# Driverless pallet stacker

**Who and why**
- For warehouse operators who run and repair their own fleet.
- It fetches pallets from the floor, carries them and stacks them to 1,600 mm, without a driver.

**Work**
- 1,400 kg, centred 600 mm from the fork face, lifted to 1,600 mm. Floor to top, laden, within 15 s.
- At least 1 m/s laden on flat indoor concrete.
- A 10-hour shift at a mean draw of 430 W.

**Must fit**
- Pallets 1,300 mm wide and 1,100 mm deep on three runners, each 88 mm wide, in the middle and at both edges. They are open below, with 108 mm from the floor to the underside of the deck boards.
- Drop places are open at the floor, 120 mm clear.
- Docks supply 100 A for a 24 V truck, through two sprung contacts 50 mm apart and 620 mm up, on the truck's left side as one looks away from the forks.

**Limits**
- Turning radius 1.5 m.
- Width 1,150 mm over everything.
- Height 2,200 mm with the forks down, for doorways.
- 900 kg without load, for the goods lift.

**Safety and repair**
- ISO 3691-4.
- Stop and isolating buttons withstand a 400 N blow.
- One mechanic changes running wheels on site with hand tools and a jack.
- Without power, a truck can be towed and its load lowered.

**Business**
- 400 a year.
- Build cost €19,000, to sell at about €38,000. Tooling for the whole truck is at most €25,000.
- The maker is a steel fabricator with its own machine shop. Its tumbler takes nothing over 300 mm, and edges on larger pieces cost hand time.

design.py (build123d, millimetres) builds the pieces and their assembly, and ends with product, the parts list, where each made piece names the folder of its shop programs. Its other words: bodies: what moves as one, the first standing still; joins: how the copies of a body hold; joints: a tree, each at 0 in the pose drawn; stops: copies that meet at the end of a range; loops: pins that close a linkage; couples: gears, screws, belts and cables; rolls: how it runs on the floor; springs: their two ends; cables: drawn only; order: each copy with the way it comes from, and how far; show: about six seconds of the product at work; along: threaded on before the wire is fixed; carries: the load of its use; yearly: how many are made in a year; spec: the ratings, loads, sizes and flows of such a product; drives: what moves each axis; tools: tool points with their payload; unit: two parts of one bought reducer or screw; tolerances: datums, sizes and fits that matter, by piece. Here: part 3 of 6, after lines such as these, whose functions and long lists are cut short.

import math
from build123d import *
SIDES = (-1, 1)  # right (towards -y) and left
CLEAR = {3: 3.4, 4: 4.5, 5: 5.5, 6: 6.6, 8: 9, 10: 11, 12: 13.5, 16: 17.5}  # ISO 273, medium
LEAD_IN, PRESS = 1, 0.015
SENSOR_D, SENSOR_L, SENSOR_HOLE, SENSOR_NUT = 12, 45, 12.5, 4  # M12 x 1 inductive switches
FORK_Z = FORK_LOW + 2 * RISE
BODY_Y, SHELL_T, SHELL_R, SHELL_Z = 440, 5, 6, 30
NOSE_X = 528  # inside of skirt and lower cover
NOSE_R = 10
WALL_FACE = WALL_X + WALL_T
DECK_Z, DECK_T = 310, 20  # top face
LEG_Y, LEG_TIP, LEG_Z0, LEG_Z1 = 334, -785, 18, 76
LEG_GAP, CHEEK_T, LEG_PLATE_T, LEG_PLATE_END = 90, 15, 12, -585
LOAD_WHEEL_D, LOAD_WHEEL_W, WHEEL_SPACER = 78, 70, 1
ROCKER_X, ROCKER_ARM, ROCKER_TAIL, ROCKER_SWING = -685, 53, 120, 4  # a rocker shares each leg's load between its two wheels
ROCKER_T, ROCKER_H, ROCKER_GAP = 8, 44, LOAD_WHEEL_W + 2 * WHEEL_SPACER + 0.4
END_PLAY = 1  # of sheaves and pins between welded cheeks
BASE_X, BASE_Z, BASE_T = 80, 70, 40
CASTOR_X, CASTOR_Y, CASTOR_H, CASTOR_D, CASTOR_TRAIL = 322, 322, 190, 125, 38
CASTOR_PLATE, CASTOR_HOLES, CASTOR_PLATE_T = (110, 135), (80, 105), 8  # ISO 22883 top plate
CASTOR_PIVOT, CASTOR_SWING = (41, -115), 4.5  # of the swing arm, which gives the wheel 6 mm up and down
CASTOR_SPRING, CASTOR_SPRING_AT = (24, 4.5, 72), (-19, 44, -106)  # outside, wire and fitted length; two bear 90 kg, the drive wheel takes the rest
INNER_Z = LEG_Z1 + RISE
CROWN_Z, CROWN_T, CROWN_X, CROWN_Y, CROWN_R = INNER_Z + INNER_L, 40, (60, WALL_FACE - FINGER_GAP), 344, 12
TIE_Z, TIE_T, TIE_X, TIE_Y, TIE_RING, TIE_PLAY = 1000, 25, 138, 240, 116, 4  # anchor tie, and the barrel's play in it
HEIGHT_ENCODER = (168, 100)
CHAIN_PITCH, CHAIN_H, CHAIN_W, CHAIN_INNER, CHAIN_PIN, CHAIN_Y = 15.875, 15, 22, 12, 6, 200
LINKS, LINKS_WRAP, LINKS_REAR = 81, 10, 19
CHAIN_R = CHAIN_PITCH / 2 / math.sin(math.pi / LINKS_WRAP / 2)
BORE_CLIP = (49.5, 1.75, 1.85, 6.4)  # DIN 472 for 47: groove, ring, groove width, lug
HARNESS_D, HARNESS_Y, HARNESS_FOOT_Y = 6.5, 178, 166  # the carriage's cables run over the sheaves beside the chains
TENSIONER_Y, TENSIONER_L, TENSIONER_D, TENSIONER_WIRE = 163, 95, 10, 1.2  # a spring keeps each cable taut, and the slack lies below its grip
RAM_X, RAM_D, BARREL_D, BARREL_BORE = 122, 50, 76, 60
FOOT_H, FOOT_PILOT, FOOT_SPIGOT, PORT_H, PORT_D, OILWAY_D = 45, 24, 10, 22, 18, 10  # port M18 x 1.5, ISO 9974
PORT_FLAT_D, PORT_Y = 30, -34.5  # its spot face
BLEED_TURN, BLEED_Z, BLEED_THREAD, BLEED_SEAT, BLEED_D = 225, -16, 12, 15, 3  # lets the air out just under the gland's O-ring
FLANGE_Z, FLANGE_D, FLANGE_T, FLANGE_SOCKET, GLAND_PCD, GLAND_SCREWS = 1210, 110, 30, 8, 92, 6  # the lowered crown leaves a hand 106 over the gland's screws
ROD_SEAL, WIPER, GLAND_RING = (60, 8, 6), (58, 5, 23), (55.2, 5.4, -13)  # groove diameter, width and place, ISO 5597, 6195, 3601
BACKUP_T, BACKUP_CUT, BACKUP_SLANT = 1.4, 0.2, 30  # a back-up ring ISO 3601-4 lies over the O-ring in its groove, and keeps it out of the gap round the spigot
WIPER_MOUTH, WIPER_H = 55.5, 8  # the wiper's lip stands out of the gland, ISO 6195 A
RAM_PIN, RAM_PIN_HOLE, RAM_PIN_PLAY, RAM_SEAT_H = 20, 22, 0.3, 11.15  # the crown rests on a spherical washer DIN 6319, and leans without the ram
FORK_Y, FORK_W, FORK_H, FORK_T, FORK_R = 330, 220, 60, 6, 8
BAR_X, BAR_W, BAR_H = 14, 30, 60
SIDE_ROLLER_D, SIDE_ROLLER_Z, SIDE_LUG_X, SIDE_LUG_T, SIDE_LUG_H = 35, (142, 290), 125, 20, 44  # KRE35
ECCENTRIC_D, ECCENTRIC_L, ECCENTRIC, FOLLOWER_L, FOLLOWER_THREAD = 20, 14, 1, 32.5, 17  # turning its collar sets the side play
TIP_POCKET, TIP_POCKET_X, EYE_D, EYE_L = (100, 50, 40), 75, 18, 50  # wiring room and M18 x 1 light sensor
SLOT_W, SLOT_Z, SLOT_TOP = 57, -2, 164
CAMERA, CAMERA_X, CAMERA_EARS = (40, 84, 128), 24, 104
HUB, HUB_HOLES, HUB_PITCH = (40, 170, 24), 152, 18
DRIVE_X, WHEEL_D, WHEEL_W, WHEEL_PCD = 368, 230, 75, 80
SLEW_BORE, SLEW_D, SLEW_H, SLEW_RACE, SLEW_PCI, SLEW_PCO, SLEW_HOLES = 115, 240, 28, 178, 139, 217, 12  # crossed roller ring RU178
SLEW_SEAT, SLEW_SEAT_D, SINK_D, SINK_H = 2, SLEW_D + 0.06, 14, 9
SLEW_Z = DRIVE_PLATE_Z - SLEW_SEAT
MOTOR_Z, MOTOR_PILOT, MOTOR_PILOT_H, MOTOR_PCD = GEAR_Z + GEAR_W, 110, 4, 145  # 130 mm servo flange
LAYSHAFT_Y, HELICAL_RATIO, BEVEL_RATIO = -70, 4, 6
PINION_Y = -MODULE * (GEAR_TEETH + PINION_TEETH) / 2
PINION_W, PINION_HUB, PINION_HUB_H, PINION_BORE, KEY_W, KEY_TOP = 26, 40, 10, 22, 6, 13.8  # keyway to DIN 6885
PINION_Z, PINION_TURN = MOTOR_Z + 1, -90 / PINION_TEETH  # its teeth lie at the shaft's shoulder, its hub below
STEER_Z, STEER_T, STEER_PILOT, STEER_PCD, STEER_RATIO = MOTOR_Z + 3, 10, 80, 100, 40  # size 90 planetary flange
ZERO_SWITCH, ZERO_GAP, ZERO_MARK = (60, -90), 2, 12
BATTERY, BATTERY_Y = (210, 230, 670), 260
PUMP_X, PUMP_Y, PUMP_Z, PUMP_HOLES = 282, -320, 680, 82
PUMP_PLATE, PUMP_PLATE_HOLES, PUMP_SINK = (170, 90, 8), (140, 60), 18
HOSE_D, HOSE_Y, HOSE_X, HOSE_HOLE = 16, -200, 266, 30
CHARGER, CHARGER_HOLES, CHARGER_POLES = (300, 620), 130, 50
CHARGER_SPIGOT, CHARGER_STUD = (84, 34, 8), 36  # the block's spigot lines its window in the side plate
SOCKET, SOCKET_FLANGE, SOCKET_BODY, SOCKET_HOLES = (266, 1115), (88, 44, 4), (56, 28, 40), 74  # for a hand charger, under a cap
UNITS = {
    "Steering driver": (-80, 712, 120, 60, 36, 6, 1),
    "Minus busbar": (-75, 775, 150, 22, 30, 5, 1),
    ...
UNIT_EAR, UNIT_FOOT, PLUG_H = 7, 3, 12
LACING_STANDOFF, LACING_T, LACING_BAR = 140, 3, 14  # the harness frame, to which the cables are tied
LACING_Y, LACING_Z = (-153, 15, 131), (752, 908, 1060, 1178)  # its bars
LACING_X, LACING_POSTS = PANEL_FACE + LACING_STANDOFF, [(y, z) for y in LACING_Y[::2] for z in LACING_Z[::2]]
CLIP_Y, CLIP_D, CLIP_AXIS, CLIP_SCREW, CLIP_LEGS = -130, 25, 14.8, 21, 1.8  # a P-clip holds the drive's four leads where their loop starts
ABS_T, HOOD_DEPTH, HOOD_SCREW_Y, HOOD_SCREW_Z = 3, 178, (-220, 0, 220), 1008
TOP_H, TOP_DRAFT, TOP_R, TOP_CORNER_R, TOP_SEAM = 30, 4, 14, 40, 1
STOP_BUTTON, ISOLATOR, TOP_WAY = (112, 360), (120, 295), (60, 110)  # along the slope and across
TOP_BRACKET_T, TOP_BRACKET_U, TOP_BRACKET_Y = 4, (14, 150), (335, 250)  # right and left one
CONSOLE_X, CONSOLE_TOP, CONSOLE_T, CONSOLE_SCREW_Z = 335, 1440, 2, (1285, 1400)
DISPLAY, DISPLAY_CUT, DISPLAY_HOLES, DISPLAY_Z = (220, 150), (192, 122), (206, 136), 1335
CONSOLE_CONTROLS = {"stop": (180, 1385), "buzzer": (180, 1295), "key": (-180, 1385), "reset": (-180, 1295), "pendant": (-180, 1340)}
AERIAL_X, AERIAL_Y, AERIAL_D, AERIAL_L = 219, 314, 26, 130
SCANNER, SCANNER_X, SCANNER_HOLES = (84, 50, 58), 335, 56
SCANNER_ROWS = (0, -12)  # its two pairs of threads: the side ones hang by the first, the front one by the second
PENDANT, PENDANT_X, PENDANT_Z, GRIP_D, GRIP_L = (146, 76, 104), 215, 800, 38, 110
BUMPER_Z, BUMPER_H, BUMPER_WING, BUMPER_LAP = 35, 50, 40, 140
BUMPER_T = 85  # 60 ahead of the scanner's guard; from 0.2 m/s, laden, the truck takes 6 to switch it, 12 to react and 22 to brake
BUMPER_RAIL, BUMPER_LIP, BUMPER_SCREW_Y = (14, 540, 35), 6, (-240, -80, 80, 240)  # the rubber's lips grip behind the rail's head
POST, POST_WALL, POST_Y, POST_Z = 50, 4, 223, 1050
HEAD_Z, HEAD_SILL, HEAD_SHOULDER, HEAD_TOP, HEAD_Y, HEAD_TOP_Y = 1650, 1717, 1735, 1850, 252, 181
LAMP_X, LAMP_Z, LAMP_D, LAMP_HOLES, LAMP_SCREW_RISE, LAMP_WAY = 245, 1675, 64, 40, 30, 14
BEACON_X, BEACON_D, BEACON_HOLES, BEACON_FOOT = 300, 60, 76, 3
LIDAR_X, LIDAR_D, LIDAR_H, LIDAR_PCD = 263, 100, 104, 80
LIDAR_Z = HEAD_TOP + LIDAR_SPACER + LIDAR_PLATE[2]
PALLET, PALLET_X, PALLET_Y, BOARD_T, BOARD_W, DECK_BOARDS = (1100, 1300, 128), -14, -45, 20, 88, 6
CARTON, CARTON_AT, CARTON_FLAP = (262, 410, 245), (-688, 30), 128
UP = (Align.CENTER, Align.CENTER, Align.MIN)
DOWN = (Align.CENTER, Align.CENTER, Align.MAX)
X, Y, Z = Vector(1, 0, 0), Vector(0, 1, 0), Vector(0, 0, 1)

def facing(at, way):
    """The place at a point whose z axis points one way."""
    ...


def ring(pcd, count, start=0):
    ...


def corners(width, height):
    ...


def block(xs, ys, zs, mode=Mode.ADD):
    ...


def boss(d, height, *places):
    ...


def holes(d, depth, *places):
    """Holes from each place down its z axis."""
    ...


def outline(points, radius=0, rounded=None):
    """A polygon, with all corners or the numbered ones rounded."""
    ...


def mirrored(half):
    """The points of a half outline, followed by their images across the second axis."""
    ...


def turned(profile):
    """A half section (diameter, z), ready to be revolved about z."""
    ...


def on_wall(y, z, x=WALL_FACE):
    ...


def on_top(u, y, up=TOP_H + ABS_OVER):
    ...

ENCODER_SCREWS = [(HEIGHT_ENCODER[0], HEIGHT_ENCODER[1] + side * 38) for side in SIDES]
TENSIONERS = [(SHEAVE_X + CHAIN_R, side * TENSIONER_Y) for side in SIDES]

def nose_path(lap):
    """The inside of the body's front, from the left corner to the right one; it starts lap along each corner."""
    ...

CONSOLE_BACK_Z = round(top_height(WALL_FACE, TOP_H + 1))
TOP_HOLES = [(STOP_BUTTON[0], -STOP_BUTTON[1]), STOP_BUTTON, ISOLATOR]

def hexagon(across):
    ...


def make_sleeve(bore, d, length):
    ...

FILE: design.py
def make_bore_circlip():
    groove, thickness, _, lug = BORE_CLIP
    outer, back = groove / 2, 0.68 * lug
    with BuildPart() as clip:
        with BuildSketch():
            Circle(outer)
            with Locations((0, -0.2 * back)):
                Circle(outer - 0.8 * back, mode=Mode.SUBTRACT)
            Rectangle(2.7 * lug, outer - back / 2, align=(Align.CENTER, Align.MAX))
            Circle(outer - lug, mode=Mode.SUBTRACT)
            Rectangle(1.1 * lug, groove, align=(Align.CENTER, Align.MAX), mode=Mode.SUBTRACT)
            with Locations(*((side * 0.95 * lug, 0.75 * lug - outer) for side in SIDES)):
                Circle(1.25, mode=Mode.SUBTRACT)
        extrude(amount=thickness)
    return clip.part


def make_split_pin():
    """Half-round wire, opened behind the anchor's shank. Origin on the shank's axis; the legs point to -z."""
    d, shank = 0.9 * SPLIT_PIN, ANCHOR_NUT[0] / 2
    with BuildPart() as pin:
        with BuildLine(Plane.XZ) as leg:
            FilletPolyline((0, shank + 2), (0, -shank - 2), (8, -shank - 7), radius=d)
        with BuildSketch(Plane.XY.offset(shank + 2)) as section:
            Circle(d / 2)
            with Locations((0.05, 0)):
                Rectangle(d, d, align=(Align.MAX, Align.CENTER), mode=Mode.SUBTRACT)
        sweep(section.sketch, path=leg.line)
        mirror(about=Plane.YZ)
        add(facing((0, -d / 2 - 0.1, shank + d), Y) * make_sleeve(d - 0.6, 2 * d, d + 0.2))  # the eye
    return pin.part


def make_inner_ring(bore, d, width):
    with BuildPart() as inner:
        add(make_sleeve(bore, bore + 0.32 * (d - bore), width))
        chamfer(inner.edges().filter_by(GeomType.CIRCLE).group_by(SortBy.RADIUS)[0], 0.3 + d / 100)
    return inner.part


def make_outer_ring(bore, d, width):
    with BuildPart() as outer:
        add(make_sleeve(bore + 0.32 * (d - bore) + 0.2, d, width))
        chamfer(outer.edges().filter_by(GeomType.CIRCLE).group_by(SortBy.RADIUS)[-1], 0.3 + d / 100)
        for z in (0.3, width):  # the seals lie a little below the faces
            holes(d - 0.32 * (d - bore), 0.3, (0, 0, z))
    return outer.part


def make_grommet(hole, wall):
    with BuildPart() as grommet:
        revolve(turned([(hole - 6, -2), (hole, -2), (hole + 2.5, 0), (hole, 0), (hole, wall), (hole + 5, wall), (hole + 5, wall + 2), (hole - 6, wall + 2)]), Axis.Z)
    return grommet.part


def make_standoff(d, across, length):
    with BuildPart() as standoff:
        extrude(hexagon(across), length)
        boss(d, 2 * d, (0, 0, -2 * d))
        holes(d, 2 * d + 1, (0, 0, length))
    return standoff.part


def make_p_clip():
    """The cable runs along y above x = 0, and the screw is at +x."""
    # Band and rubber lining are drawn as one
    with BuildPart() as clip:
        boss(2 * CLIP_AXIS, 14, facing((0, -7, CLIP_AXIS), Y))
        block((0, CLIP_SCREW + 6), (-6, 6), (0, CLIP_LEGS))
        holes(CLIP_D, 14, facing((0, 7, CLIP_AXIS), Y))
        holes(5.3, CLIP_LEGS, (CLIP_SCREW, 0, CLIP_LEGS))
    return clip.part


LUG_PALM, LUG_END = 2, (27, 0, 4.5)


def make_cable_lug():
    """The palm lies on z = 0, and the wire leaves along +x."""
    length, _, axis = LUG_END
    with BuildPart() as lug:
        with BuildSketch():
            with Locations((4, 0)):
                SlotOverall(22, 14)
        extrude(amount=LUG_PALM)
        boss(2 * axis, length - 11, facing((11, 0, axis), X))
        holes(7, 13, facing(LUG_END, X))
        holes(8.4, LUG_PALM, (0, 0, LUG_PALM))
    return lug.part


def make_eye_screw():
    with BuildPart() as eye:
        boss(6, 10, (0, 0, -10))
        boss(14, 4)
        with Locations(Pos(0, 0, 11) * Rot(90, 0, 0)):
            Torus(7, 2.5)
    return eye.part


# Lift: chains, rollers, seals

EYE_HOOK, GRIP_HOLE = 14.9, 7  # where a spring's loop lies in the eye screw; the hole for the other one


def make_tension_spring():
    """From the middle of one loop's wire to that of the other."""
    loop = (TENSIONER_D - TENSIONER_WIRE) / 2
    with BuildPart() as spring:
        add(Pos(0, 0, 2 * loop - 0.3) * make_sleeve(TENSIONER_D - 2 * TENSIONER_WIRE, TENSIONER_D, TENSIONER_L - 4 * loop + 0.6))
        for z, way in ((loop, 1), (TENSIONER_L - loop, -1)):
            with Locations(Pos(0, 0, z) * Rot(90, 0, 0)):
                Torus(loop, TENSIONER_WIRE / 2)
            boss(TENSIONER_WIRE, TENSIONER_D - TENSIONER_WIRE, facing((-loop, 0, z + way * loop), X))
    return spring.part


def make_cable_grip():
    """Origin in its eye; the cable lies towards +y."""
    reach = HARNESS_Y - TENSIONER_Y
    with BuildPart() as grip:
        with Locations(Rot(0, 90, 0)):
            Torus(GRIP_HOLE / 2 + 2.5, 2.5)
        block((-1.5, 1.5), (GRIP_HOLE / 2 + 2, reach), (-1, 3))
        boss(13, 30, (0, reach, -1))
        holes(HARNESS_D, 30, (0, reach, 29))
    return grip.part


BALL_R, BALL_WASHER, BALL_SEAT = 27, (21, 36, 6.3), (23.2, 36, 7.5, 31)  # DIN 6319 C and D: bore, outside, height and mouth


def make_ball_washer():
    bore, d, height = BALL_WASHER
    with BuildPart() as washer:
        add(make_sleeve(bore, d, height))
        with Locations((0, 0, height - math.sqrt(BALL_R**2 - bore**2 / 4))):
            Sphere(BALL_R, mode=Mode.INTERSECT)
    return washer.part


def make_ball_seat():
    """Hangs from z = 0, with a cone of 120 degrees."""
    bore, d, height, mouth = BALL_SEAT
    with BuildPart() as seat:
        revolve(turned([(bore, 0), (d, 0), (d, -height), (mouth, -height), (bore, (mouth - bore) / 2 * math.tan(math.radians(30)) - height)]), Axis.Z)
    return seat.part


def chain_pins(lift=0):
    """From the anchor tie over the sheave to the carriage, with the mast lifted so many pitches; origin on the sheave's axis."""
    pins = []
    for k in range(LINKS + 1):
        past = k - LINKS_REAR - lift
        turn = math.pi * min(max(past / LINKS_WRAP, 0), 1)
        pins.append(Vector(CHAIN_R * math.cos(turn), 0, CHAIN_R * math.sin(turn) - CHAIN_PITCH * max(-past, past - LINKS_WRAP, 0)))
    return pins


def link_plate():
    with BuildSketch() as plate:
        with Locations((0, 0), (CHAIN_PITCH, 0)):
            Circle(CHAIN_H / 2)
        Rectangle(CHAIN_PITCH, 0.6 * CHAIN_H, align=(Align.MIN, Align.CENTER))
    return plate.sketch


def make_inner_link():
    """Origin on its first pin."""
    # The plates, laced four and four, are drawn as one inner and two outer packs
    with BuildPart() as link:
        extrude(link_plate(), CHAIN_INNER / 2 - 0.1, both=True)
        holes(CHAIN_PIN + 0.2, CHAIN_INNER, *((x, 0, CHAIN_INNER / 2) for x in (0, CHAIN_PITCH)))
    return link.part


def make_outer_link():
    with BuildPart() as link:
        for z in (-CHAIN_W / 2, CHAIN_INNER / 2):
            extrude(Pos(0, 0, z) * link_plate(), (CHAIN_W - CHAIN_INNER) / 2)
        boss(CHAIN_PIN, CHAIN_W + 1, *((x, 0, -CHAIN_W / 2 - 0.5) for x in (0, CHAIN_PITCH)))
    return link.part


ANCHOR_W, ANCHOR_HEAD, ANCHOR_L = 26, 22, 130
ANCHOR_WASHER, ANCHOR_NUT, JAM_NUT = (17, 30, 3), (16, 24, 14.8), (16, 24, 8)  # ISO 7089, 4032 and 4035; their seats are kept free of powder
SPLIT_PIN, SPLIT_PIN_AT = 4, Location(Plane((0, 0, 6 - ANCHOR_L), Z, Y))  # under the jam nut, which leaves room to equalise the chains
ANCHOR_GRIP, FLAP_GRIP = ANCHOR_W + 0.5, SLOT_W + END_PLAY

def make_chain_anchor():
    """Origin on the pin's axis."""
    with BuildPart() as anchor:
        block((-11, 11), (-ANCHOR_W / 2, ANCHOR_W / 2), (-ANCHOR_HEAD, CHAIN_H / 2))
        boss(16, ANCHOR_L - ANCHOR_HEAD, (0, 0, -ANCHOR_L))
        block((-11, 11), (-CHAIN_INNER / 2 - 0.2, CHAIN_INNER / 2 + 0.2), (-9, CHAIN_H), Mode.SUBTRACT)
        holes(CHAIN_PIN + 0.1, ANCHOR_W, facing((0, ANCHOR_W / 2, 0), Y))
        holes(SPLIT_PIN, 16, SPLIT_PIN_AT * Pos(0, 0, 8))
    return anchor.part


def make_grooved_pin(d, grip):
    with BuildPart() as pin:
        revolve(turned([(0, -2), (10, -2), (10, 0), (d, 0), (d, grip), (5, grip), (5, grip + 0.75), (d, grip + 0.75), (d, grip + 2.5), (0, grip + 2.5)]), Axis.Z)
    return pin.part


def make_e_clip():
    with BuildPart() as clip:
        add(make_sleeve(5, 11, 0.7))
        block((-2.05, 2.05), (-6, 0), (0, 0.7), Mode.SUBTRACT)
    return clip.part


def make_side_roller_stud():
    """z = 0 bears on the lug."""
    with BuildPart() as stud:
        revolve(turned([(0, -FOLLOWER_L), (16, -FOLLOWER_L), (16, 0), (27, 0), (27, 2), (20, 2), (20, 17), (27, 17), (27, 19.5), (0, 19.5)]), Axis.Z)
        boss(ECCENTRIC_D - 0.03, ECCENTRIC_L, (0, -ECCENTRIC, -ECCENTRIC_L))
        extrude(Pos(0, 0, 19.5) * hexagon(8), -6, mode=Mode.SUBTRACT)
    return stud.part


def make_side_roller():
    with BuildPart() as roller:
        revolve(turned([(27.2, 0.8), (SIDE_ROLLER_D, 0.8), (SIDE_ROLLER_D, 18.8), (27.2, 18.8), (27.2, 16.9), (20.06, 16.9), (20.06, 2.1), (27.2, 2.1)]), Axis.Z)
    return roller.part


def make_rod_seal():
    d, lip = ROD_SEAL[0], RAM_D - 1.6
    with BuildPart() as seal:
        revolve(turned([(lip, 0), (RAM_D + 3, 0), (RAM_D + 5, 4), (d - 3, 0), (d, 0), (d, 7), (RAM_D, 7), (lip, 3)]), Axis.Z)
    return seal.part


def make_wiper():
    d, width, _ = WIPER
    with BuildPart() as wiper:
        revolve(turned([(RAM_D + 1, 0), (d, 0), (d, width), (WIPER_MOUTH - 0.5, width), (RAM_D + 1, WIPER_H), (RAM_D - 0.6, WIPER_H), (RAM_D - 0.6, WIPER_H - 1), (RAM_D + 1, width - 1)]), Axis.Z)
    return wiper.part


def make_gland_ring():
    with BuildPart() as o_ring:
        Torus((55 + 3) / 2, 1.5)
    return o_ring.part


def make_backup_ring():
    """Cut through on a slant, so that it opens over the gland and its ends lap."""
    with BuildPart() as backup:
        boss(BARREL_BORE, BACKUP_T)
        holes(GLAND_RING[0], BACKUP_T, (0, 0, BACKUP_T))
        with Locations(Pos(BARREL_BORE / 2, 0, BACKUP_T / 2) * Rot(BACKUP_SLANT, 0, 0)):
            Box(10, 10, BACKUP_CUT, mode=Mode.SUBTRACT)
    return backup.part


def make_bleed_screw():
    """Its cone shuts the flange's seat; z = 0 is the flange's outside."""
    seat = -BLEED_SEAT - 0.3 * (5 - BLEED_D)
    with BuildPart() as screw:
        revolve(turned([(0, seat - 0.4), (BLEED_D - 0.8, seat - 0.4), (4.4, seat + 0.7), (4.4, 2 - BLEED_THREAD), (6, 2 - BLEED_THREAD), (6, 7), (4.4, 7), (4.4, 13), (0, 13)]), Axis.Z)
        extrude(Pos(0, 0, 2) * hexagon(8), 5)
        holes(2, 8, (0, 0, 13))
    return screw.part


BURST_VALVE_L, ELBOW = 62, (35, 40)


def make_burst_valve():
    with BuildPart() as valve:
        boss(PORT_D, 12, (0, 0, -12))
        extrude(hexagon(24), 30)
        boss(21, BURST_VALVE_L)
        holes(8, BURST_VALVE_L + 12, (0, 0, BURST_VALVE_L))
    return valve.part


def make_hose_elbow():
    """Its thread points to -z and its hose end to -y."""
    out, down = ELBOW
    with BuildPart() as elbow:
        boss(PORT_D, 12, (0, 0, -12))
        extrude(hexagon(24), 10)
        boss(20, out + 10)
        boss(21, down, facing((0, 0, out), -Y))
        holes(8, out + 12, (0, 0, out))
        holes(8, down, facing((0, -down, out), -Y))
    return elbow.part


# Hydraulic power pack; origin in the middle of its manifold

MANIFOLD = (2 * (PUMP_X - WALL_FACE - PUMP_PLATE[2]), 120, 70)
TANK_L = 310
PUMP_MOTOR_L, PUMP_BOLTS, TANK_BOLTS, VALVE_Y = 200, ring(100, 2, 135), corners(112, 96), 30
PUMP_TERMINALS = {"coil": (90, -16, 170), "plus": (90, 16, 170), "minus": (0, 25, 200)}
GAUGE_AT, GAUGE_L = on_wall(-24, -22, MANIFOLD[0] / 2), 55


def make_pump_manifold():
    length, width, height = MANIFOLD
    with BuildPart() as manifold:
        Box(*MANIFOLD)
        holes(8, 16, *(facing((-length / 2, side * PUMP_HOLES / 2, 0), -X) for side in SIDES))
        holes(PORT_D, 16, facing((HOSE_X - PUMP_X, width / 2, 0), Y))
        block((-30, 30), (-35, 35), (-height / 2 - 85, -height / 2))  # gear pump
        boss(18, TANK_L - 110, (0, 0, 25 - height / 2 - TANK_L))  # suction pipe
        holes(6, 14, *((x, y, height / 2) for x, y in PUMP_BOLTS), *(facing((x, y, -height / 2), -Z) for x, y in TANK_BOLTS))
        holes(20, 24, on_wall(VALVE_Y, 0, length / 2))
        holes(12, 14, GAUGE_AT)
        for y in (-38, -10):  # relief and check valve
            extrude(facing((length / 2, y, 0), X) * hexagon(22), 22)
    return manifold.part


def make_lowering_valve():
    with BuildPart() as valve:
        boss(38, 52)
        boss(20, 82, (0, 0, -20))
        block((-14, 14), (0, 40), (12, 40))
        boss(14, 12, (0, 0, 62))  # knob that lowers the forks without power
    return valve.part


def make_pressure_sensor():
    with BuildPart() as sensor:
        boss(12, 12, (0, 0, -12))
        extrude(hexagon(19), 8)
        boss(18, GAUGE_L)
    return sensor.part


def make_oil_tank():
    with BuildPart() as tank:
        with Locations((0, 0, -MANIFOLD[2] / 2)):
            Cylinder(59, TANK_L, align=DOWN)
        fillet(tank.edges().group_by(Axis.Z)[0], 14)
        with BuildSketch(Plane.XY.offset(-MANIFOLD[2] / 2)):
            RectangleRounded(132, MANIFOLD[1], 10)
        extrude(amount=-5)
        holes(CLEAR[6], 5, *((x, y, -MANIFOLD[2] / 2) for x, y in TANK_BOLTS))
        holes(112, TANK_L - 12, (0, 0, -MANIFOLD[2] / 2))
        boss(30, 22, facing((54, 0, -75), X))  # filler and breather
    return tank.part


def make_pump_motor():
    foot = MANIFOLD[2] / 2
    with BuildPart() as motor:
        boss(125, PUMP_MOTOR_L, (0, 0, foot))
        fillet(motor.edges().group_by(Axis.Z)[-1], 1.5)
        holes(CLEAR[6], PUMP_MOTOR_L, *((x, y, foot + PUMP_MOTOR_L) for x, y in PUMP_BOLTS))
        block((50, 111), (-30, 30), (foot + 110, foot + 170))  # starter solenoid
        boss(16, 14, *((x, y, foot + z) for x, y, z in PUMP_TERMINALS.values()))
    return motor.part


# Wheels


def make_load_wheel():
    half = LOAD_WHEEL_W / 2
    side = [(41, half - 14), (47 - PRESS, half - 14), (47 - PRESS, half), (LOAD_WHEEL_D - 6, half), (LOAD_WHEEL_D, half - 3)]
    with BuildPart() as wheel:
        revolve(turned([*side, *((d, -z) for d, z in side[::-1])]), Axis.Z)
    return wheel.part


CASTOR_AXLE = Vector(-CASTOR_TRAIL, 0, CASTOR_D / 2 - CASTOR_H)


def make_castor_plate():
    with BuildPart() as plate:
        with BuildSketch():
            RectangleRounded(*CASTOR_PLATE, 10)
        extrude(amount=-CASTOR_PLATE_T)
        holes(CLEAR[10], CASTOR_PLATE_T, *corners(*CASTOR_HOLES))
        boss(88, 14, (0, 0, -CASTOR_PLATE_T - 14))
        boss(30, 12, (0, 0, -CASTOR_PLATE_T - 26))
    return plate.part


CASTOR_HEAD, CASTOR_PEG = -CASTOR_PLATE_T - 26, 14  # the swivel head's underside; pegs centre the springs
CASTOR_STOP = (CASTOR_PIVOT[0], CASTOR_PIVOT[1] + 25)  # a pin of the fork in a wide hole of the arm


def on_castor(x, z, y):
    return facing((x, y, z), Y)


def make_castor_fork():
    (x, z), (spring_x, spring_y, _) = CASTOR_PIVOT, CASTOR_SPRING_AT
    leg = outline([(x + 14, CASTOR_HEAD), (x - 36, CASTOR_HEAD), (x - 14, z - 14), (x + 14, z - 14)], 10, (2, 3))
    with BuildPart() as fork:
        boss(92, 12, (0, 0, CASTOR_HEAD))
        block((x - 36, x + 14), (-38.3, 38.3), (CASTOR_HEAD, CASTOR_HEAD + 8))
        block((spring_x - 12, spring_x + 12), (-spring_y - 14, spring_y + 14), (CASTOR_HEAD, CASTOR_HEAD + 8))
        holes(30.1, 12, (0, 0, CASTOR_HEAD + 12))
        for y in (-38.3, 32.3):
            extrude(Plane.XZ.offset(y) * leg, 6)
        boss(12, 76, on_castor(x, z, -38))
        boss(8, 12, on_castor(*CASTOR_STOP, -38), on_castor(*CASTOR_STOP, 26))
        boss(CASTOR_PEG, 6, *((spring_x, side * spring_y, CASTOR_HEAD - 6) for side in SIDES))
    return fork.part


def make_castor_arm():
    (x, z), (spring_x, spring_y, seat) = CASTOR_PIVOT, CASTOR_SPRING_AT
    rear, axle, top = CASTOR_AXLE.X - 16, CASTOR_AXLE.Z, CASTOR_STOP[1] + 13
    side = outline([(x + 13, top), (x - 13, top), (x - 24, seat), (rear, seat), (rear, axle - 16), (x + 13, z - 14)], 8, (0, 1, 3, 4, 5))
    with BuildPart() as arm:
        for y in (-32, 26):
            extrude(Plane.XZ.offset(y) * side, 6)
        boss(15, 64, on_castor(CASTOR_AXLE.X, axle, -32))
        boss(22, 64, on_castor(x, z, -32))
        for way in SIDES:
            block((spring_x - 12, spring_x + 12), (way * 26, way * (spring_y + 14)), (seat - 8, seat))
            boss(CASTOR_PEG, 6, (spring_x, way * spring_y, seat))
        holes(12.06, 64, on_castor(x, z, 32))
        holes(12, 64, on_castor(*CASTOR_STOP, 32))
    return arm.part


def make_castor_wheel():
    side = [(15.06, 25.8), (40, 25.8), (44, 10), (88, 10), (94, 25), (CASTOR_D - 8, 25), (CASTOR_D, 21)]
    with BuildPart() as wheel:
        revolve(turned([*side, *((d, -z) for d, z in side[::-1])]), Axis.Z)
    return wheel.part


# Traction drive; origin on the floor under the steering axis

HUB_Y, CASE_Z, CASE_TOP = -18, WHEEL_D + 8, DECK_Z - DECK_T - 4
AXLE = Location((0, 0, WHEEL_D / 2), (90, 0, 0))  # z runs from the wheel into the gearbox
TAPER_BEARING, TAPER_Y, SHAFT_D = (72, 18), (43, 100), 35  # 30207
MOTOR_L, MOTOR_D, MOTOR_SHAFT, BRAKE_H, ENCODER_H = 170, 124, 22, 48, 36
MOTOR_BOX = (84, 150)  # the terminal box: its middle from the axis, and its top from the flange
BOX_GLANDS = {"motor": (0, 30, 26), "brake": (-25, 14, 18)}  # they take the leads' pull and twist: place, diameter and height
ENCODER_PLUGS = {"driver": (40, -11, 12), "safety": (40, 11, 12)}
BRAKE_RELEASE = ring(90, 2, 90)  # two screws draw the armature off the disc, so that a dead truck can be towed


def make_drive_wheel():
    """z runs into the gearbox."""
    half = WHEEL_W / 2
    with BuildPart() as wheel:
        revolve(turned([(40, -HUB_Y), (160, -HUB_Y), (170, half), (190, half), (190, -half), (170, -half), (160, -HUB_Y - 15), (40, -HUB_Y - 15)]), Axis.Z)
        holes(CLEAR[10], 15, *((x, y, -HUB_Y) for x, y in ring(WHEEL_PCD, 5)))
    return wheel.part


def make_drive_tyre():
    with BuildPart() as tyre:
        add(Pos(0, 0, -WHEEL_W / 2) * make_sleeve(190, WHEEL_D, WHEEL_W))
        fillet(tyre.edges().filter_by(GeomType.CIRCLE).group_by(SortBy.RADIUS)[-1], 6)
    return tyre.part


def make_gearbox_housing():
    def top_case(wall):
        with BuildSketch() as plan:
            Circle(80 - wall)
            with Locations((0, LAYSHAFT_Y)):
                Circle(65 - wall)
        return plan.sketch

    seat, width = TAPER_BEARING
    with BuildPart() as housing:
        revolve(AXLE * turned([(0, 33), (84, 33), (84, 41), (150, 41), (160, 46), (160, 108), (140, 116), (92, 124), (0, 124)]), Axis((0, 0, WHEEL_D / 2), Y))
        block((-45, 45), (-104, -48), (WHEEL_D / 2, CASE_Z))
        extrude(Pos(0, 0, CASE_Z) * top_case(0), CASE_TOP - CASE_Z)
        boss(156, SLEW_Z - CASE_TOP, (0, 0, CASE_TOP))
        boss(SLEW_BORE - 0.04, 6, (0, 0, SLEW_Z))
        room = [(0, 33), (52, 33), (52, 40), (44, 40), (44, TAPER_Y[0]), (seat, TAPER_Y[0]), (seat, TAPER_Y[0] + width), (144, TAPER_Y[0] + width), (144, TAPER_Y[1]), (seat, TAPER_Y[1]), (seat, TAPER_Y[1] + width), (56, TAPER_Y[1] + width), (56, TAPER_Y[1] + width + 1), (0, TAPER_Y[1] + width + 1)]
        revolve(AXLE * turned(room), Axis((0, 0, WHEEL_D / 2), Y), mode=Mode.SUBTRACT)
        extrude(Pos(0, 0, CASE_Z + 10) * top_case(7), 28, mode=Mode.SUBTRACT)
        holes(25.06, 116, (0, LAYSHAFT_Y, CASE_TOP - 3))
        holes(SHAFT_D + 0.06, SLEW_Z - CASE_TOP + 18, (0, 0, SLEW_Z + 6))
        holes(52.1, 12.2, (0, 0, CASE_TOP + 16.1))  # for the input's bearing
        holes(8, 18, *((x, y, SLEW_Z) for x, y in ring(SLEW_PCI, SLEW_HOLES)))
    return housing.part


def make_gearbox_input():
    """Helical pinion; the motor's keyed shaft goes into it."""
    pinion = -2 * LAYSHAFT_Y / (HELICAL_RATIO + 1) - 0.4
    with BuildPart() as shaft:
        revolve(turned([(0, CASE_Z + 11), (pinion, CASE_Z + 11), (pinion, CASE_Z + 38), (SHAFT_D, CASE_Z + 38), (SHAFT_D, CASE_TOP + 4), (52, CASE_TOP + 4), (52, CASE_TOP + 16), (SHAFT_D, CASE_TOP + 16), (SHAFT_D, MOTOR_Z - 12), (0, MOTOR_Z - 12)]), Axis.Z)
        holes(MOTOR_SHAFT, 46, (0, 0, MOTOR_Z - 12))
        block((0, MOTOR_SHAFT / 2 + 2.8), (-3, 3), (MOTOR_Z - 58, MOTOR_Z), Mode.SUBTRACT)
    return shaft.part


def make_gearbox_layshaft():
    """Helical wheel above, bevel pinion below."""
    wheel = -2 * LAYSHAFT_Y * HELICAL_RATIO / (HELICAL_RATIO + 1) - 0.4
    with BuildPart() as shaft:
        revolve(turned([(0, 168), (17, 168), (23, 185), (25, 186), (25, CASE_Z + 12), (wheel, CASE_Z + 12), (wheel, CASE_Z + 36), (25, CASE_Z + 36), (25, CASE_TOP - 3.2), (0, CASE_TOP - 3.2)]), Axis.Z)
    return shaft.part


def make_gearbox_output():
    """Wheel flange, shaft and crown wheel; z runs into the gearbox."""
    near, far = TAPER_Y[0] + TAPER_BEARING[1], TAPER_Y[1]
    with BuildPart() as shaft:
        revolve(turned([(0, 8), (39.96, 8), (39.96, -HUB_Y), (104, -HUB_Y), (104, 32), (SHAFT_D, 32), (SHAFT_D, near), (46, near), (46, 84), (104, 84), (106, 79.5), (138, 82.6), (138, 97), (46, 97), (46, far), (SHAFT_D, far), (SHAFT_D, far + TAPER_BEARING[1]), (0, far + TAPER_BEARING[1])]), Axis.Z)
        holes(10, 14, *((x, y, 32) for x, y in ring(WHEEL_PCD, 5)))
    return shaft.part


def make_taper_cup():
    seat, width = TAPER_BEARING
    with BuildPart() as cup:
        revolve(turned([(58, 0), (seat, 0), (seat, width - 3), (65.5, width - 3)]), Axis.Z)
    return cup.part


def make_taper_cone():
    width = TAPER_BEARING[1]
    with BuildPart() as cone:
        revolve(turned([(SHAFT_D, 1), (58.45, 1), (65.45, width - 3), (52, width), (SHAFT_D, width)]), Axis.Z)
    return cone.part


def make_motor_case():
    """z = 0 is its flange."""
    with BuildPart() as case:
        with BuildSketch():
            RectangleRounded(130, 130, 12)
        extrude(amount=12)
        boss(MOTOR_PILOT - 0.04, MOTOR_PILOT_H - 0.5, (0, 0, 0.5 - MOTOR_PILOT_H))
        boss(MOTOR_D, MOTOR_L)
        block((55, MOTOR_BOX[0] + 18), (-34, 34), (90, MOTOR_BOX[1]))
        for y, d, height in BOX_GLANDS.values():
            boss(d, height, (MOTOR_BOX[0], y, MOTOR_BOX[1]))
        holes(CLEAR[8], 12, *((x, y, 12) for x, y in ring(MOTOR_PCD, 4, 45)))
        holes(MOTOR_D - 12, MOTOR_L - 32, (0, 0, MOTOR_L - 16))
        holes(MOTOR_SHAFT + 0.06, MOTOR_L + 4, (0, 0, MOTOR_L))
    return case.part


def make_motor_stator():
    with BuildPart() as stator:
        revolve(turned([(76, 20), (100, 20), (100, 35), (MOTOR_D - 12, 35), (MOTOR_D - 12, 135), (100, 135), (100, 150), (76, 150), (76, 135), (67, 135), (67, 35), (76, 35)]), Axis.Z)
    return stator.part


def make_motor_rotor():
    with BuildPart() as rotor:
        revolve(turned([(0, -55), (MOTOR_SHAFT, -55), (MOTOR_SHAFT, 16.1), (30, 16.1), (30, 35), (66, 35), (66, 135), (30, 135), (30, MOTOR_L - 16.1), (MOTOR_SHAFT, MOTOR_L - 16.1), (MOTOR_SHAFT, MOTOR_L + BRAKE_H + 20), (0, MOTOR_L + BRAKE_H + 20)]), Axis.Z)
        block((0, MOTOR_SHAFT / 2 + 2.5), (-3, 3), (-52, -14))  # key 6 x 6
    return rotor.part


def make_brake_body():
    with BuildPart() as brake:
        revolve(turned([(104, 0), (128, 0), (128, BRAKE_H), (30, BRAKE_H), (30, 22), (38, 22), (38, 9.3), (104, 9.3)]), Axis.Z)
        boss(10, 6, *((x, y, BRAKE_H) for x, y in ring(112, 3, 60)))
        for x, y in BRAKE_RELEASE:
            extrude(Pos(x, y, BRAKE_H) * hexagon(10), 8)
    return brake.part


def make_brake_disc():
    with BuildPart() as disc:
        revolve(turned([(MOTOR_SHAFT, 0.15), (98, 0.15), (98, 9.15), (34, 9.15), (34, 20), (MOTOR_SHAFT, 20)]), Axis.Z)
    return disc.part


def make_motor_encoder():
    with BuildPart() as encoder:
        boss(58, ENCODER_H)
        chamfer(encoder.edges().group_by(Axis.Z)[-1], 3)
        holes(MOTOR_SHAFT + 0.2, 21, (0, 0, 21))
        boss(14, 20, *(facing(end, -X) for end in ENCODER_PLUGS.values()))
    return encoder.part


def make_slewing_outer_ring():
    race, half = SLEW_RACE + 0.1, SLEW_H / 2
    with BuildPart() as outer:
        revolve(turned([(race, 0), (SLEW_D - 1, 0), (SLEW_D, 0.5), (SLEW_D, SLEW_H), (race, SLEW_H), (race, half + 8), (race + 16, half), (race, half - 8)]), Axis.Z)
        with Locations(*((x, y, SLEW_H) for x, y in ring(SLEW_PCO, SLEW_HOLES))):
            CounterBoreHole(CLEAR[8] / 2, SINK_D / 2, SINK_H)
    return outer.part


def make_slewing_inner_ring():
    # The row of crossed rollers is drawn as a ridge
    half = SLEW_H / 2
    with BuildPart() as inner:
        revolve(turned([(SLEW_BORE, 0), (SLEW_RACE, 0), (SLEW_RACE, half - 8), (SLEW_RACE + 16, half), (SLEW_RACE, half + 8), (SLEW_RACE, SLEW_H), (SLEW_BORE, SLEW_H)]), Axis.Z)
        holes(CLEAR[8], SLEW_H, *((x, y, SLEW_H) for x, y in ring(SLEW_PCI, SLEW_HOLES)))
    return inner.part


# Steering gearmotor; z = 0 is its flange

PLANET_L, SERVO_L, SERVO_SHAFT, SHOULDER_D, KEY_L, KEY_Z = 110, 125, 14, 30, 28, -44
PLANET_FLANGE, PLANET_STAGE, KEY_DEPTH = (90, 8), (88, 62), 3.5
SERVO_PLUGS = [(-13, -14), (-13, 14), (13, 0)]  # motor, and the encoder's two channels
SHAFT_END = PINION_Z - PINION_W - PINION_HUB_H - STEER_Z - STEER_T  # the end washer seats on the shaft


def make_planet_housing():
    """A size 90 output stage under a size 60 input stage."""
    size, flange = PLANET_FLANGE
    with BuildPart() as housing:
        with BuildSketch():
            RectangleRounded(size, size, 8)
        extrude(amount=flange)
        boss(*PLANET_STAGE)
        boss(62, PLANET_L)
        boss(STEER_PILOT - 0.04, STEER_T - 1, (0, 0, 1 - STEER_T))
        holes(48, PLANET_L - 30, (0, 0, PLANET_L - 10))
        holes(SERVO_SHAFT + 0.04, 10, (0, 0, PLANET_L))
        holes(SHOULDER_D + 0.04, 20 + STEER_T, (0, 0, 20))
        holes(CLEAR[6], flange, *((x, y, flange) for x, y in ring(STEER_PCD, 4, 45)))
    return housing.part


def make_planet_output():
    """Planet carrier and keyed shaft."""
    shaft, shoulder = PINION_BORE - 0.02, SHAFT_END + PINION_W + PINION_HUB_H + 0.2
    with BuildPart() as output:
        revolve(turned([(0, SHAFT_END), (shaft - 1, SHAFT_END), (shaft, SHAFT_END + 0.5), (shaft, shoulder), (SHOULDER_D, shoulder), (SHOULDER_D, 20.1), (47, 20.1), (47, PLANET_L - 10.1), (SERVO_SHAFT + 1, PLANET_L - 10.1), (SERVO_SHAFT + 1, 50), (0, 50)]), Axis.Z)
        holes(8, 19, facing((0, 0, SHAFT_END), -Z))
        with BuildSketch(Plane.YZ.offset(PINION_BORE / 2 - KEY_DEPTH)):
            with Locations((0, KEY_Z + KEY_L / 2)):
                SlotOverall(KEY_L, KEY_W, rotation=90)
        extrude(amount=4, mode=Mode.SUBTRACT)
    return output.part


def make_key():
    with BuildPart() as key:
        with BuildSketch(Plane.YZ):
            SlotOverall(KEY_L, KEY_W, rotation=90)
        extrude(amount=KEY_W)
    return key.part


def make_servo_case():
    with BuildPart() as case:
        with BuildSketch(Plane.XY.offset(PLANET_L)):
            RectangleRounded(60, 60, 8)
        extrude(amount=SERVO_L)
        holes(31, 80, (0, 0, PLANET_L + 92))
        holes(SERVO_SHAFT + 0.04, 110, (0, 0, PLANET_L + 110))
        boss(16, PLUG_H, *((x, y, PLANET_L + SERVO_L) for x, y in SERVO_PLUGS))
    return case.part


def make_servo_rotor():
    """With the sun wheel at its end."""
    shaft = SERVO_SHAFT - 0.02
    with BuildPart() as rotor:
        revolve(turned([(0, 51), (shaft, 51), (shaft, PLANET_L + 12.1), (30, PLANET_L + 12.1), (30, PLANET_L + 91.9), (shaft, PLANET_L + 91.9), (shaft, PLANET_L + 108), (0, PLANET_L + 108)]), Axis.Z)
    return rotor.part


# Electrics

BATTERY_POLES = {"plus": (20, -20), "minus": (80, -20), "charge plus": (20, -75), "charge minus": (14, 80), "data": (80, -80), "socket minus": (-25, 0), "pilot": (-16, 50)}


def make_battery():
    length, width, height = BATTERY
    with BuildPart() as battery:
        with BuildSketch():
            RectangleRounded(length, width, 5)
        extrude(amount=height)
        boss(22, 16, *((x, y, height) for x, y in BATTERY_POLES.values()))
        block((50, 62), (-40, 60), (height, height + 30))  # lifting handle
        block((50, 62), (-28, 48), (height, height + 20), Mode.SUBTRACT)
    return battery.part


def plug_spots(name):
    *_, width, height, _, columns, rows = UNITS[name]
    return [(width * ((i + 0.5) / columns - 0.5), height * ((j + 0.5) / rows - 0.5)) for j in range(rows) for i in range(columns)]


def make_unit(name):
    """A case on a foot with two ears, with its plugs on the front."""
    *_, width, height, depth, _, _ = UNITS[name]
    with BuildPart() as unit:
        Box(width, height, depth, align=UP)
        fillet(unit.edges().filter_by(Axis.Z), 3)
        Box(width + 4 * UNIT_EAR - 2, height - 6, UNIT_FOOT, align=UP)
        if "driver" in name or name == "Converter":
            with Locations((0, 0, UNIT_FOOT + 2)):
                with GridLocations(10, 0, width // 10 - 1, 1):
                    Box(6, height, 12, align=UP, mode=Mode.SUBTRACT)  # cooling fins
        boss(16, PLUG_H, *((u, v, depth) for u, v in plug_spots(name)))
        holes(CLEAR[5], UNIT_FOOT, *((side * (width / 2 + UNIT_EAR), 0, UNIT_FOOT) for side in SIDES))
    return unit.part


def make_inductive_switch():
    """Its sensing face lies on z = 0."""
    with BuildPart() as sensor:
        boss(SENSOR_D, SENSOR_L)
        holes(SENSOR_D - 3, 0.4, (0, 0, 0.4))
    return sensor.part


def make_tip_sensor():
    """Its collar bears on z = 0."""
    with BuildPart() as sensor:
        boss(EYE_D, EYE_L, (0, 0, -EYE_L))
        extrude(hexagon(22), 3)
        holes(14, 0.5, (0, 0, 3))
    return sensor.part


HEIGHT_ENCODER_H = 70


def make_height_encoder():
    with BuildPart() as encoder:
        Box(50, 58, HEIGHT_ENCODER_H, align=UP)
        fillet(encoder.edges().filter_by(Axis.Y).group_by(Axis.Z)[-1], 14)
        Box(30, 90, 4, align=UP)
        boss(10, 8, (0, 0, HEIGHT_ENCODER_H))
        holes(CLEAR[5], 4, *((0, y - HEIGHT_ENCODER[1], 4) for _, y in ENCODER_SCREWS))
    return encoder.part


def make_sensor_hub():
    with BuildPart() as hub:
        Box(*HUB, align=UP)
        boss(14, PLUG_H, *((0, k * HUB_PITCH, HUB[2]) for k in range(-3, 4)))
        holes(CLEAR[5], HUB[2], *((0, side * HUB_HOLES / 2, HUB[2]) for side in SIDES))
    return hub.part


def make_camera():
    depth, width, height = CAMERA
    with BuildPart() as camera:
        Box(*CAMERA, align=UP)
        fillet(camera.edges().filter_by(Axis.X).group_by(Axis.Z)[-1], 5)
        Box(24, CAMERA_EARS + 18, 4, align=UP)
        holes(CLEAR[5], 4, *((0, side * CAMERA_EARS / 2, 4) for side in SIDES))
        block((-depth / 2, 4 - depth / 2), (8 - width / 2, width / 2 - 8), (30, height - 8), Mode.SUBTRACT)
        boss(26, 3, facing((4 - depth / 2, 0, 72), -X))
        boss(14, 3, *(facing((4 - depth / 2, side * 18, 102), -X) for side in SIDES))
    return camera.part


def make_scanner():
    """Hangs from z = 0."""
    with BuildPart() as scanner:
        Box(*SCANNER, align=DOWN)
        fillet(scanner.edges().filter_by(Axis.Z), 10)
        holes(5, 12, *((side * SCANNER_HOLES / 2, row) for side in SIDES for row in SCANNER_ROWS))
        boss(7, 1, *(facing((i * 28, j * SCANNER[1] / 2, -34), Y * j) for i in SIDES for j in SIDES))  # the screws of its case
        boss(7, 1, *(facing((-SCANNER[0] / 2, side * 11, -12), -X) for side in SIDES))
    return scanner.part


def make_scanner_window():
    with BuildPart() as window:
        revolve(turned([(0, 0), (48, 0), (40, -34), (44, -34), (44, -42), (0, -42)]), Axis.Z)
    return window.part


def rail_section():
    depth, _, height = BUMPER_RAIL
    head, neck = height / 2, height / 2 - BUMPER_LIP
    return Plane.XZ * outline([(x, z) for z, x in mirrored([(neck, 0), (neck, BUMPER_LIP), (head, BUMPER_LIP), (head, depth)])])


def make_bumper():
    """Deep across the nose, with a wing round each corner. z = 0 is at half height."""
    # Its hollow chambers are drawn solid
    (x, y), *_ = nose_path(BUMPER_LAP)
    back, face = NOSE_X + SHELL_T, NOSE_X + SHELL_T + BUMPER_T
    inner, outer = SHELL_T / math.sqrt(2), (SHELL_T + BUMPER_WING) / math.sqrt(2)
    half = [(x + y + 2 * inner - back, back), (y + inner, x + inner), (y + outer, x + outer), (x + y + 2 * outer - face, face)]
    with BuildPart() as bumper:
        extrude(outline([(x, y) for y, x in mirrored(half)], NOSE_R + SHELL_T, (0, 3, 4, 7)), BUMPER_H / 2, both=True)
        extrude(Pos(back, 0) * rail_section(), BUMPER_RAIL[1] / 2, both=True, mode=Mode.SUBTRACT)
    return bumper.part


def make_bumper_rail():
    """Origin in the middle of its back."""
    # The slot nuts are drawn as threads in a solid bar
    with BuildPart() as rail:
        extrude(rail_section(), BUMPER_RAIL[1] / 2, both=True)
        holes(6, BUMPER_RAIL[0], *(facing((0, y, 0), -X) for y in BUMPER_SCREW_Y))
    return rail.part


def make_charging_block():
    *spigot, depth = CHARGER_SPIGOT
    with BuildPart() as holder:
        with BuildSketch():
            RectangleRounded(100, CHARGER_HOLES + 24, 8)
        extrude(amount=10)
        with BuildSketch():
            RectangleRounded(*spigot, 6)
        extrude(amount=-depth)
        holes(CLEAR[5], 10, *((0, side * CHARGER_HOLES / 2, 10) for side in SIDES))
        holes(8.4, 10 + depth, *((side * CHARGER_POLES / 2, 0, 10) for side in SIDES))
    return holder.part


def make_charging_contact():
    with BuildPart() as contact:
        Box(32, 100, 6, align=UP)
        chamfer(contact.edges().group_by(Axis.Z)[-1], 3)
        boss(8, CHARGER_STUD, (0, 0, -CHARGER_STUD))
    return contact.part


def make_charging_socket():
    """Its flange lies on z = 0."""
    # Its cap is drawn shut and as one with it
    (*flange, thickness), (*body, depth) = SOCKET_FLANGE, SOCKET_BODY
    with BuildPart() as socket:
        with BuildSketch():
            RectangleRounded(*flange, 6)
        extrude(amount=thickness)
        with BuildSketch(Plane.XY.offset(thickness)):
            RectangleRounded(body[0] + 4, body[1] + 6, 6)
        extrude(amount=10)
        fillet(socket.edges().group_by(Axis.Z)[-1], 3)
        with BuildSketch():
            RectangleRounded(*body, 4)
        extrude(amount=-depth)
        holes(CLEAR[5], thickness, *((side * SOCKET_HOLES / 2, 0, thickness) for side in SIDES))
    return socket.part


def make_button_body(front, height, depth):
    """A device for a 22 mm panel hole; its collar lies on z = 0."""
    with BuildPart() as body:
        boss(front, height)
        fillet(body.edges().group_by(Axis.Z)[-1], 1.2)
        boss(22, 14, (0, 0, -14))
        boss(20, depth, (0, 0, -depth))
    return body.part


def make_mushroom(d):
    with BuildPart() as head:
        boss(d, 16, (0, 0, 9))
        fillet(head.edges().group_by(Axis.Z)[-1], 8)
        boss(18, 9)
    return head.part


def make_key_switch():
    with BuildPart() as switch:
        add(make_button_body(29.5, 14, 47))
        block((-1, 1), (-11, 11), (14, 40))
    return switch.part


ISOLATOR_H = 72
ISOLATOR_STEM, KNOB_THREAD = 36, 18  # the knob tightens on the stem's end


def make_isolator():
    """Lies against its bracket from below at z = 0."""
    with BuildPart() as isolator:
        Box(56, 84, ISOLATOR_H, align=DOWN)
        fillet(isolator.edges().filter_by(Axis.Z), 6)
        boss(22, 14)
        boss(10, ISOLATOR_STEM)
        boss(18, PLUG_H, *((0, side * 24, -ISOLATOR_H - PLUG_H) for side in SIDES))
    return isolator.part


def make_isolator_knob():
    with BuildPart() as knob:
        add(make_mushroom(48))
        holes(10, KNOB_THREAD, (0, 0, KNOB_THREAD))
    return knob.part


def make_display():
    with BuildPart() as display:
        with BuildSketch():
            RectangleRounded(*DISPLAY, 8)
        extrude(amount=5)
        with Locations((0, 0, 5)):
            Box(155, 88, 1, align=DOWN, mode=Mode.SUBTRACT)
        Box(DISPLAY_CUT[0] - 2, DISPLAY_CUT[1] - 2, 34, align=DOWN)
        holes(CLEAR[4], 5, *((x, y, 5) for x, y in corners(*DISPLAY_HOLES)))
    return display.part


def make_aerial():
    """Hangs from z = 0."""
    with BuildPart() as aerial:
        boss(AERIAL_D, AERIAL_L, (0, 0, -AERIAL_L))
        fillet(aerial.edges().filter_by(GeomType.CIRCLE), 6)
        boss(8, 12)
    return aerial.part


LAMP_L, LAMP_PIVOT = 36, (0, -5, 51)
YOKE_T, YOKE_GAP, YOKE_EAR = 3, 66, 20


def make_lamp_yoke():
    """Its foot lies on z = 0, y is up. Two screws clamp the lamp between its ears."""
    (_, y, z), half = LAMP_PIVOT, YOKE_GAP / 2 + YOKE_T
    with BuildPart() as yoke:
        with BuildSketch(Plane.YZ):
            with Locations((y, z)):
                Circle(YOKE_EAR / 2)
                Rectangle(YOKE_EAR, z, align=(Align.CENTER, Align.MAX))
                Circle(CLEAR[5] / 2, mode=Mode.SUBTRACT)
        extrude(amount=half, both=True)
        Box(YOKE_GAP, 2 * LAMP_D, 2 * z, align=UP, mode=Mode.SUBTRACT)
        block((-half, half), (-20, LAMP_SCREW_RISE + 8), (0, YOKE_T))
        holes(CLEAR[5], YOKE_T, *((side * LAMP_HOLES / 2, LAMP_SCREW_RISE, YOKE_T) for side in SIDES))
        holes(LAMP_WAY, YOKE_T, (0, 0, YOKE_T))
    return yoke.part


def make_line_lamp():
    """Origin on its pivot; z runs along the beam."""
    with BuildPart() as lamp:
        Cylinder(LAMP_D / 2, LAMP_L)
        boss(YOKE_EAR - 2, YOKE_GAP, facing((-YOKE_GAP / 2, 0, 0), X))
        holes(5, 12, *(facing((side * YOKE_GAP / 2, 0, 0), X * side) for side in SIDES))
    return lamp.part


def make_lamp_lens():
    with BuildPart() as lens:
        boss(LAMP_D - 2, 20)
        fillet(lens.edges().group_by(Axis.Z)[-1], 12)
    return lens.part


def make_beacon_stem():
    with BuildPart() as stem:
        revolve(turned([(0, 0), (36, 0), (36, 5), (26, 8), (26, 36), (BEACON_D - 6, 42), (BEACON_D - 6, 46), (0, 46)]), Axis.Z)
        with BuildSketch():
            SlotOverall(BEACON_HOLES + 14, 20, rotation=90)
        extrude(amount=BEACON_FOOT)
        holes(CLEAR[3], BEACON_FOOT, *((0, side * BEACON_HOLES / 2, BEACON_FOOT) for side in SIDES))
    return stem.part


def make_beacon_lens():
    with BuildPart() as lens:
        boss(BEACON_D, 64)
        fillet(lens.edges().group_by(Axis.Z)[-1], 18)
    return lens.part


LIDAR_BASE, LIDAR_CAP = 30, 14


def make_lidar_base():
    with BuildPart() as base:
        boss(LIDAR_D - 6, LIDAR_BASE)
        holes(4, 10, *(facing((x, y, 0), -Z) for x, y in ring(LIDAR_PCD, 3)))
    return base.part


def make_lidar_window():
    with BuildPart() as window:
        boss(LIDAR_D, LIDAR_H - LIDAR_BASE - LIDAR_CAP)
    return window.part


def make_lidar_cap():
    with BuildPart() as cap:
        boss(LIDAR_D - 4, LIDAR_CAP - 4)
        fillet(cap.edges().group_by(Axis.Z)[-1], 8)
    return cap.part


# The pendant; z = 0 is its back, y = 0 its underside

PENDANT_STOP, PENDANT_STEM, PENDANT_KEY, BOOT_L, BOOT_THREAD = (4, 78), 16, (-37, 82), 25, 10
BOOT_AT = facing((0, -GRIP_L, PENDANT[1] / 2 + 3), -Y)
PENDANT_SEATS = [*(Pos(x, y, PENDANT[1] - 8) for x, y in (PENDANT_STOP, PENDANT_KEY)), BOOT_AT]  # threads M16 x 1


def pendant_outline(inset):
    half, height = PENDANT[0] / 2 - inset, PENDANT[2] - inset
    with BuildSketch() as sketch:
        with BuildLine():
            Polyline((-half, height - 10), (10 - half, inset), (half - 10, inset), (half, height - 10))
            ThreePointArc((half, height - 10), (0, height + 4), (-half, height - 10))
        make_face()
        fillet(sketch.vertices(), 16 - inset)
    return sketch.sketch


def make_pendant_case():
    depth = PENDANT[1]
    with BuildPart() as case:
        extrude(pendant_outline(0), depth - 8, dir=Z)
        boss(GRIP_D, GRIP_L + 2, facing((0, 2, depth / 2 + 3), -Y))
        fillet(case.edges().group_by(Axis.Y)[0], 8)
        holes(22, 3, facing((5 - PENDANT[0] / 2 - 2, 52, depth / 2), -X))
        holes(PENDANT_STEM, PENDANT_STEM, *PENDANT_SEATS)
    return case.part


def make_pendant_bezel():
    with BuildPart() as bezel:
        extrude(pendant_outline(0), 8, dir=Z)
        boss(24, 8, *((side * (PENDANT[0] / 2 - 10), 6) for side in SIDES))  # corner guards
        extrude(pendant_outline(7), 8, dir=Z, mode=Mode.SUBTRACT)
    return bezel.part

def make_pendant_panel():
    with BuildPart() as panel:
        extrude(pendant_outline(7), 2, dir=Z)
        boss(13, 6, *((x, 26, 0) for x in (-38, -10, 38)), (14, 42, 0))
        holes(PENDANT_STEM, 2, (*PENDANT_STOP, 2), (*PENDANT_KEY, 2))
    return panel.part


def make_pendant_key():
    with BuildPart() as key:
        boss(20, 6)
        boss(PENDANT_STEM, PENDANT_STEM, (0, 0, -PENDANT_STEM))
        block((-1, 1), (-7, 7), (6, 18))
    return key.part


def make_pendant_boot():
    """The cable's bend guard, under the grip."""
    with BuildPart() as boot:
        revolve(turned([(9.6, -BOOT_THREAD), (PENDANT_STEM, -BOOT_THREAD), (PENDANT_STEM, 0), (22, 0), (22, 6), (14, BOOT_L), (9.6, BOOT_L)]), Axis.Z)
    return boot.part


def make_pendant_stop():
    with BuildPart() as button:
        add(make_mushroom(32))
        boss(PENDANT_STEM, PENDANT_STEM, (0, 0, -PENDANT_STEM))
    return button.part


# The load


def make_pallet():
    """Three runners, open below. z = 0 is the underside of its stringer boards; the forks lift its deck boards."""
    length, width, height = PALLET
    with BuildPart() as pallet:
        with Locations((0, 0, BOARD_T)):
            with GridLocations((length - BOARD_W) / (DECK_BOARDS - 1), 0, DECK_BOARDS, 1):
                Box(BOARD_W, width, BOARD_T, align=UP)
        with GridLocations(0, (width - BOARD_W) / 2, 1, 3):
            Box(length, BOARD_W, BOARD_T, align=UP)
            with GridLocations((length - BOARD_W) / 2, 0, 3, 1):
                Box(BOARD_W, BOARD_W, height - 3 * BOARD_T, align=DOWN)
            with Locations((0, 0, 2 * BOARD_T - height)):
                Box(length, BOARD_W, BOARD_T, align=UP)
    return pallet.part


def make_carton():
    length, width, height = CARTON
    with BuildPart() as carton:
        Box(*CARTON, align=UP)
        with Locations((0, 0, 3)):
            Box(length - 6, width - 6, height, align=UP, mode=Mode.SUBTRACT)
        for turn, reach, span, lean in ((0, width, length, 2), (180, width, length, 42), (90, length, width, -2), (270, length, width, 20)):
            with Locations(Rot(0, 0, turn) * Pos(0, 1.5 - reach / 2, height - 2) * Rot(lean, 0, 0)):
                Box(span - 8, 3, CARTON_FLAP, align=UP)
        holes(18, 3, *(facing((x, side * width / 2, height / 2 + z), Y * side) for side in SIDES for x, z in corners(140, 120)))
    return carton.part


# Places

MAST_AT = Pos(0, 0, INNER_Z)
CARRIAGE = Pos(0, 0, FORK_Z)
DRIVE = Pos(DRIVE_X, 0, 0)
MOTOR = DRIVE * Pos(0, 0, MOTOR_Z)
GEARMOTOR = DRIVE * Pos(0, PINION_Y, STEER_Z + STEER_T)
PINION = DRIVE * Pos(0, PINION_Y, 0) * Rot(0, 0, PINION_TURN)
PUMP = Pos(PUMP_X, PUMP_Y, PUMP_Z)
PUMP_PORT = Location(Plane((HOSE_X, PUMP_Y + MANIFOLD[1] / 2, PUMP_Z), -X, Y))
CYLINDER_PORT = facing((RAM_X, PORT_Y, BASE_Z + PORT_H), -Y)
GLAND = Pos(RAM_X, 0, FLANGE_Z)
BATTERY_AT = Pos(WALL_FACE + BATTERY[0] / 2, BATTERY_Y, DECK_Z)
PENDANT_AT = Plane.XZ.location * Pos(PENDANT_X, PENDANT_Z, BODY_Y)
CHARGER_AT = Location(Plane((CHARGER[0], BODY_Y, CHARGER[1]), -X, Y))
SOCKET_AT = Location(Plane((SOCKET[0], BODY_Y, SOCKET[1]), -X, Y))
HUB_AT = CARRIAGE * Pos(BAR_X + BAR_W / 2, 0, BAR_H - FORK_T)
LIDAR = Pos(LIDAR_X, 0, LIDAR_Z)
BEACON = Pos(BEACON_X, 0, HEAD_SILL)
CONSOLE_Y = POST_Y + POST / 2 + CONSOLE_T
CONSOLE_BACK = Pos(WALL_FACE + 2 * POST_WALL, 0, CONSOLE_BACK_Z)
CONTROLS = {name: on_wall(y, z, CONSOLE_X) for name, (y, z) in CONSOLE_CONTROLS.items()}
STOPS = [*(on_top(u, y) for u, y in TOP_HOLES[:2]), CONTROLS["stop"]]
UNDER_BRACKET = TOP_H - ABS_T - TOP_BRACKET_T
ISOLATOR_AT = on_top(*ISOLATOR, UNDER_BRACKET)
PINION_END = PINION * facing((0, 0, PINION_Z - PINION_W - PINION_HUB_H), -Z)
FLIP = Rot(180, 0, 0)
RAM_HEAD = Pos(RAM_X, 0, CROWN_Z + CROWN_T + RAM_PIN_PLAY)
ZERO_AT = DRIVE * Pos(*ZERO_SWITCH, 0)
LACING_FACE = LACING_X + LACING_T
CLIP_AT = on_wall(CLIP_Y, LACING_Z[1], LACING_FACE)
CHARGER_STUDS = [CHARGER_AT * Pos(side * CHARGER_POLES / 2, 0, -CHARGER_SPIGOT[2]) * FLIP for side in (1, -1)]  # plus and minus
CHARGER_LUGS = [stud * Pos(0, 0, 6.8) * Rot(0, 0, -90) for stud in CHARGER_STUDS]
SPRING_HOOKS = [Pos(x, y, TIE_Z + TIE_T + EYE_HOOK) for x, y in TENSIONERS]


def on_flank(side, x, y, z):
    """On a face that looks sideways, with its own y axis up."""
    return Location(Plane((x, side * y, z), X * -side, Y * side))


CHEEK_Y = [side * LEG_Y + i * (LEG_GAP + CHEEK_T) / 2 for side in SIDES for i in SIDES]
ROCKERS = [facing((ROCKER_X, side * LEG_Y, LOAD_WHEEL_D / 2), Y * -side) for side in SIDES]
ROCKER_PLATES = [Pos(ROCKER_X, side * LEG_Y + i * (ROCKER_GAP + ROCKER_T) / 2, LOAD_WHEEL_D / 2) * Plane.XZ.location for side in SIDES for i in SIDES]
LOAD_WHEELS = [Pos(i * ROCKER_ARM, 0, 0) * rocker for rocker in ROCKERS for i in SIDES]
WHEEL_ENDS = [wheel * Rot(turn, 0, 0) * Pos(0, 0, LOAD_WHEEL_W / 2) for wheel in LOAD_WHEELS for turn in (180, 0)]
CASTORS = [Pos(CASTOR_X, side * CASTOR_Y, CASTOR_H) for side in SIDES]
CASTOR_SPRINGS = [castor * Pos(CASTOR_SPRING_AT[0], side * CASTOR_SPRING_AT[1], CASTOR_SPRING_AT[2]) for castor in CASTORS for side in SIDES]
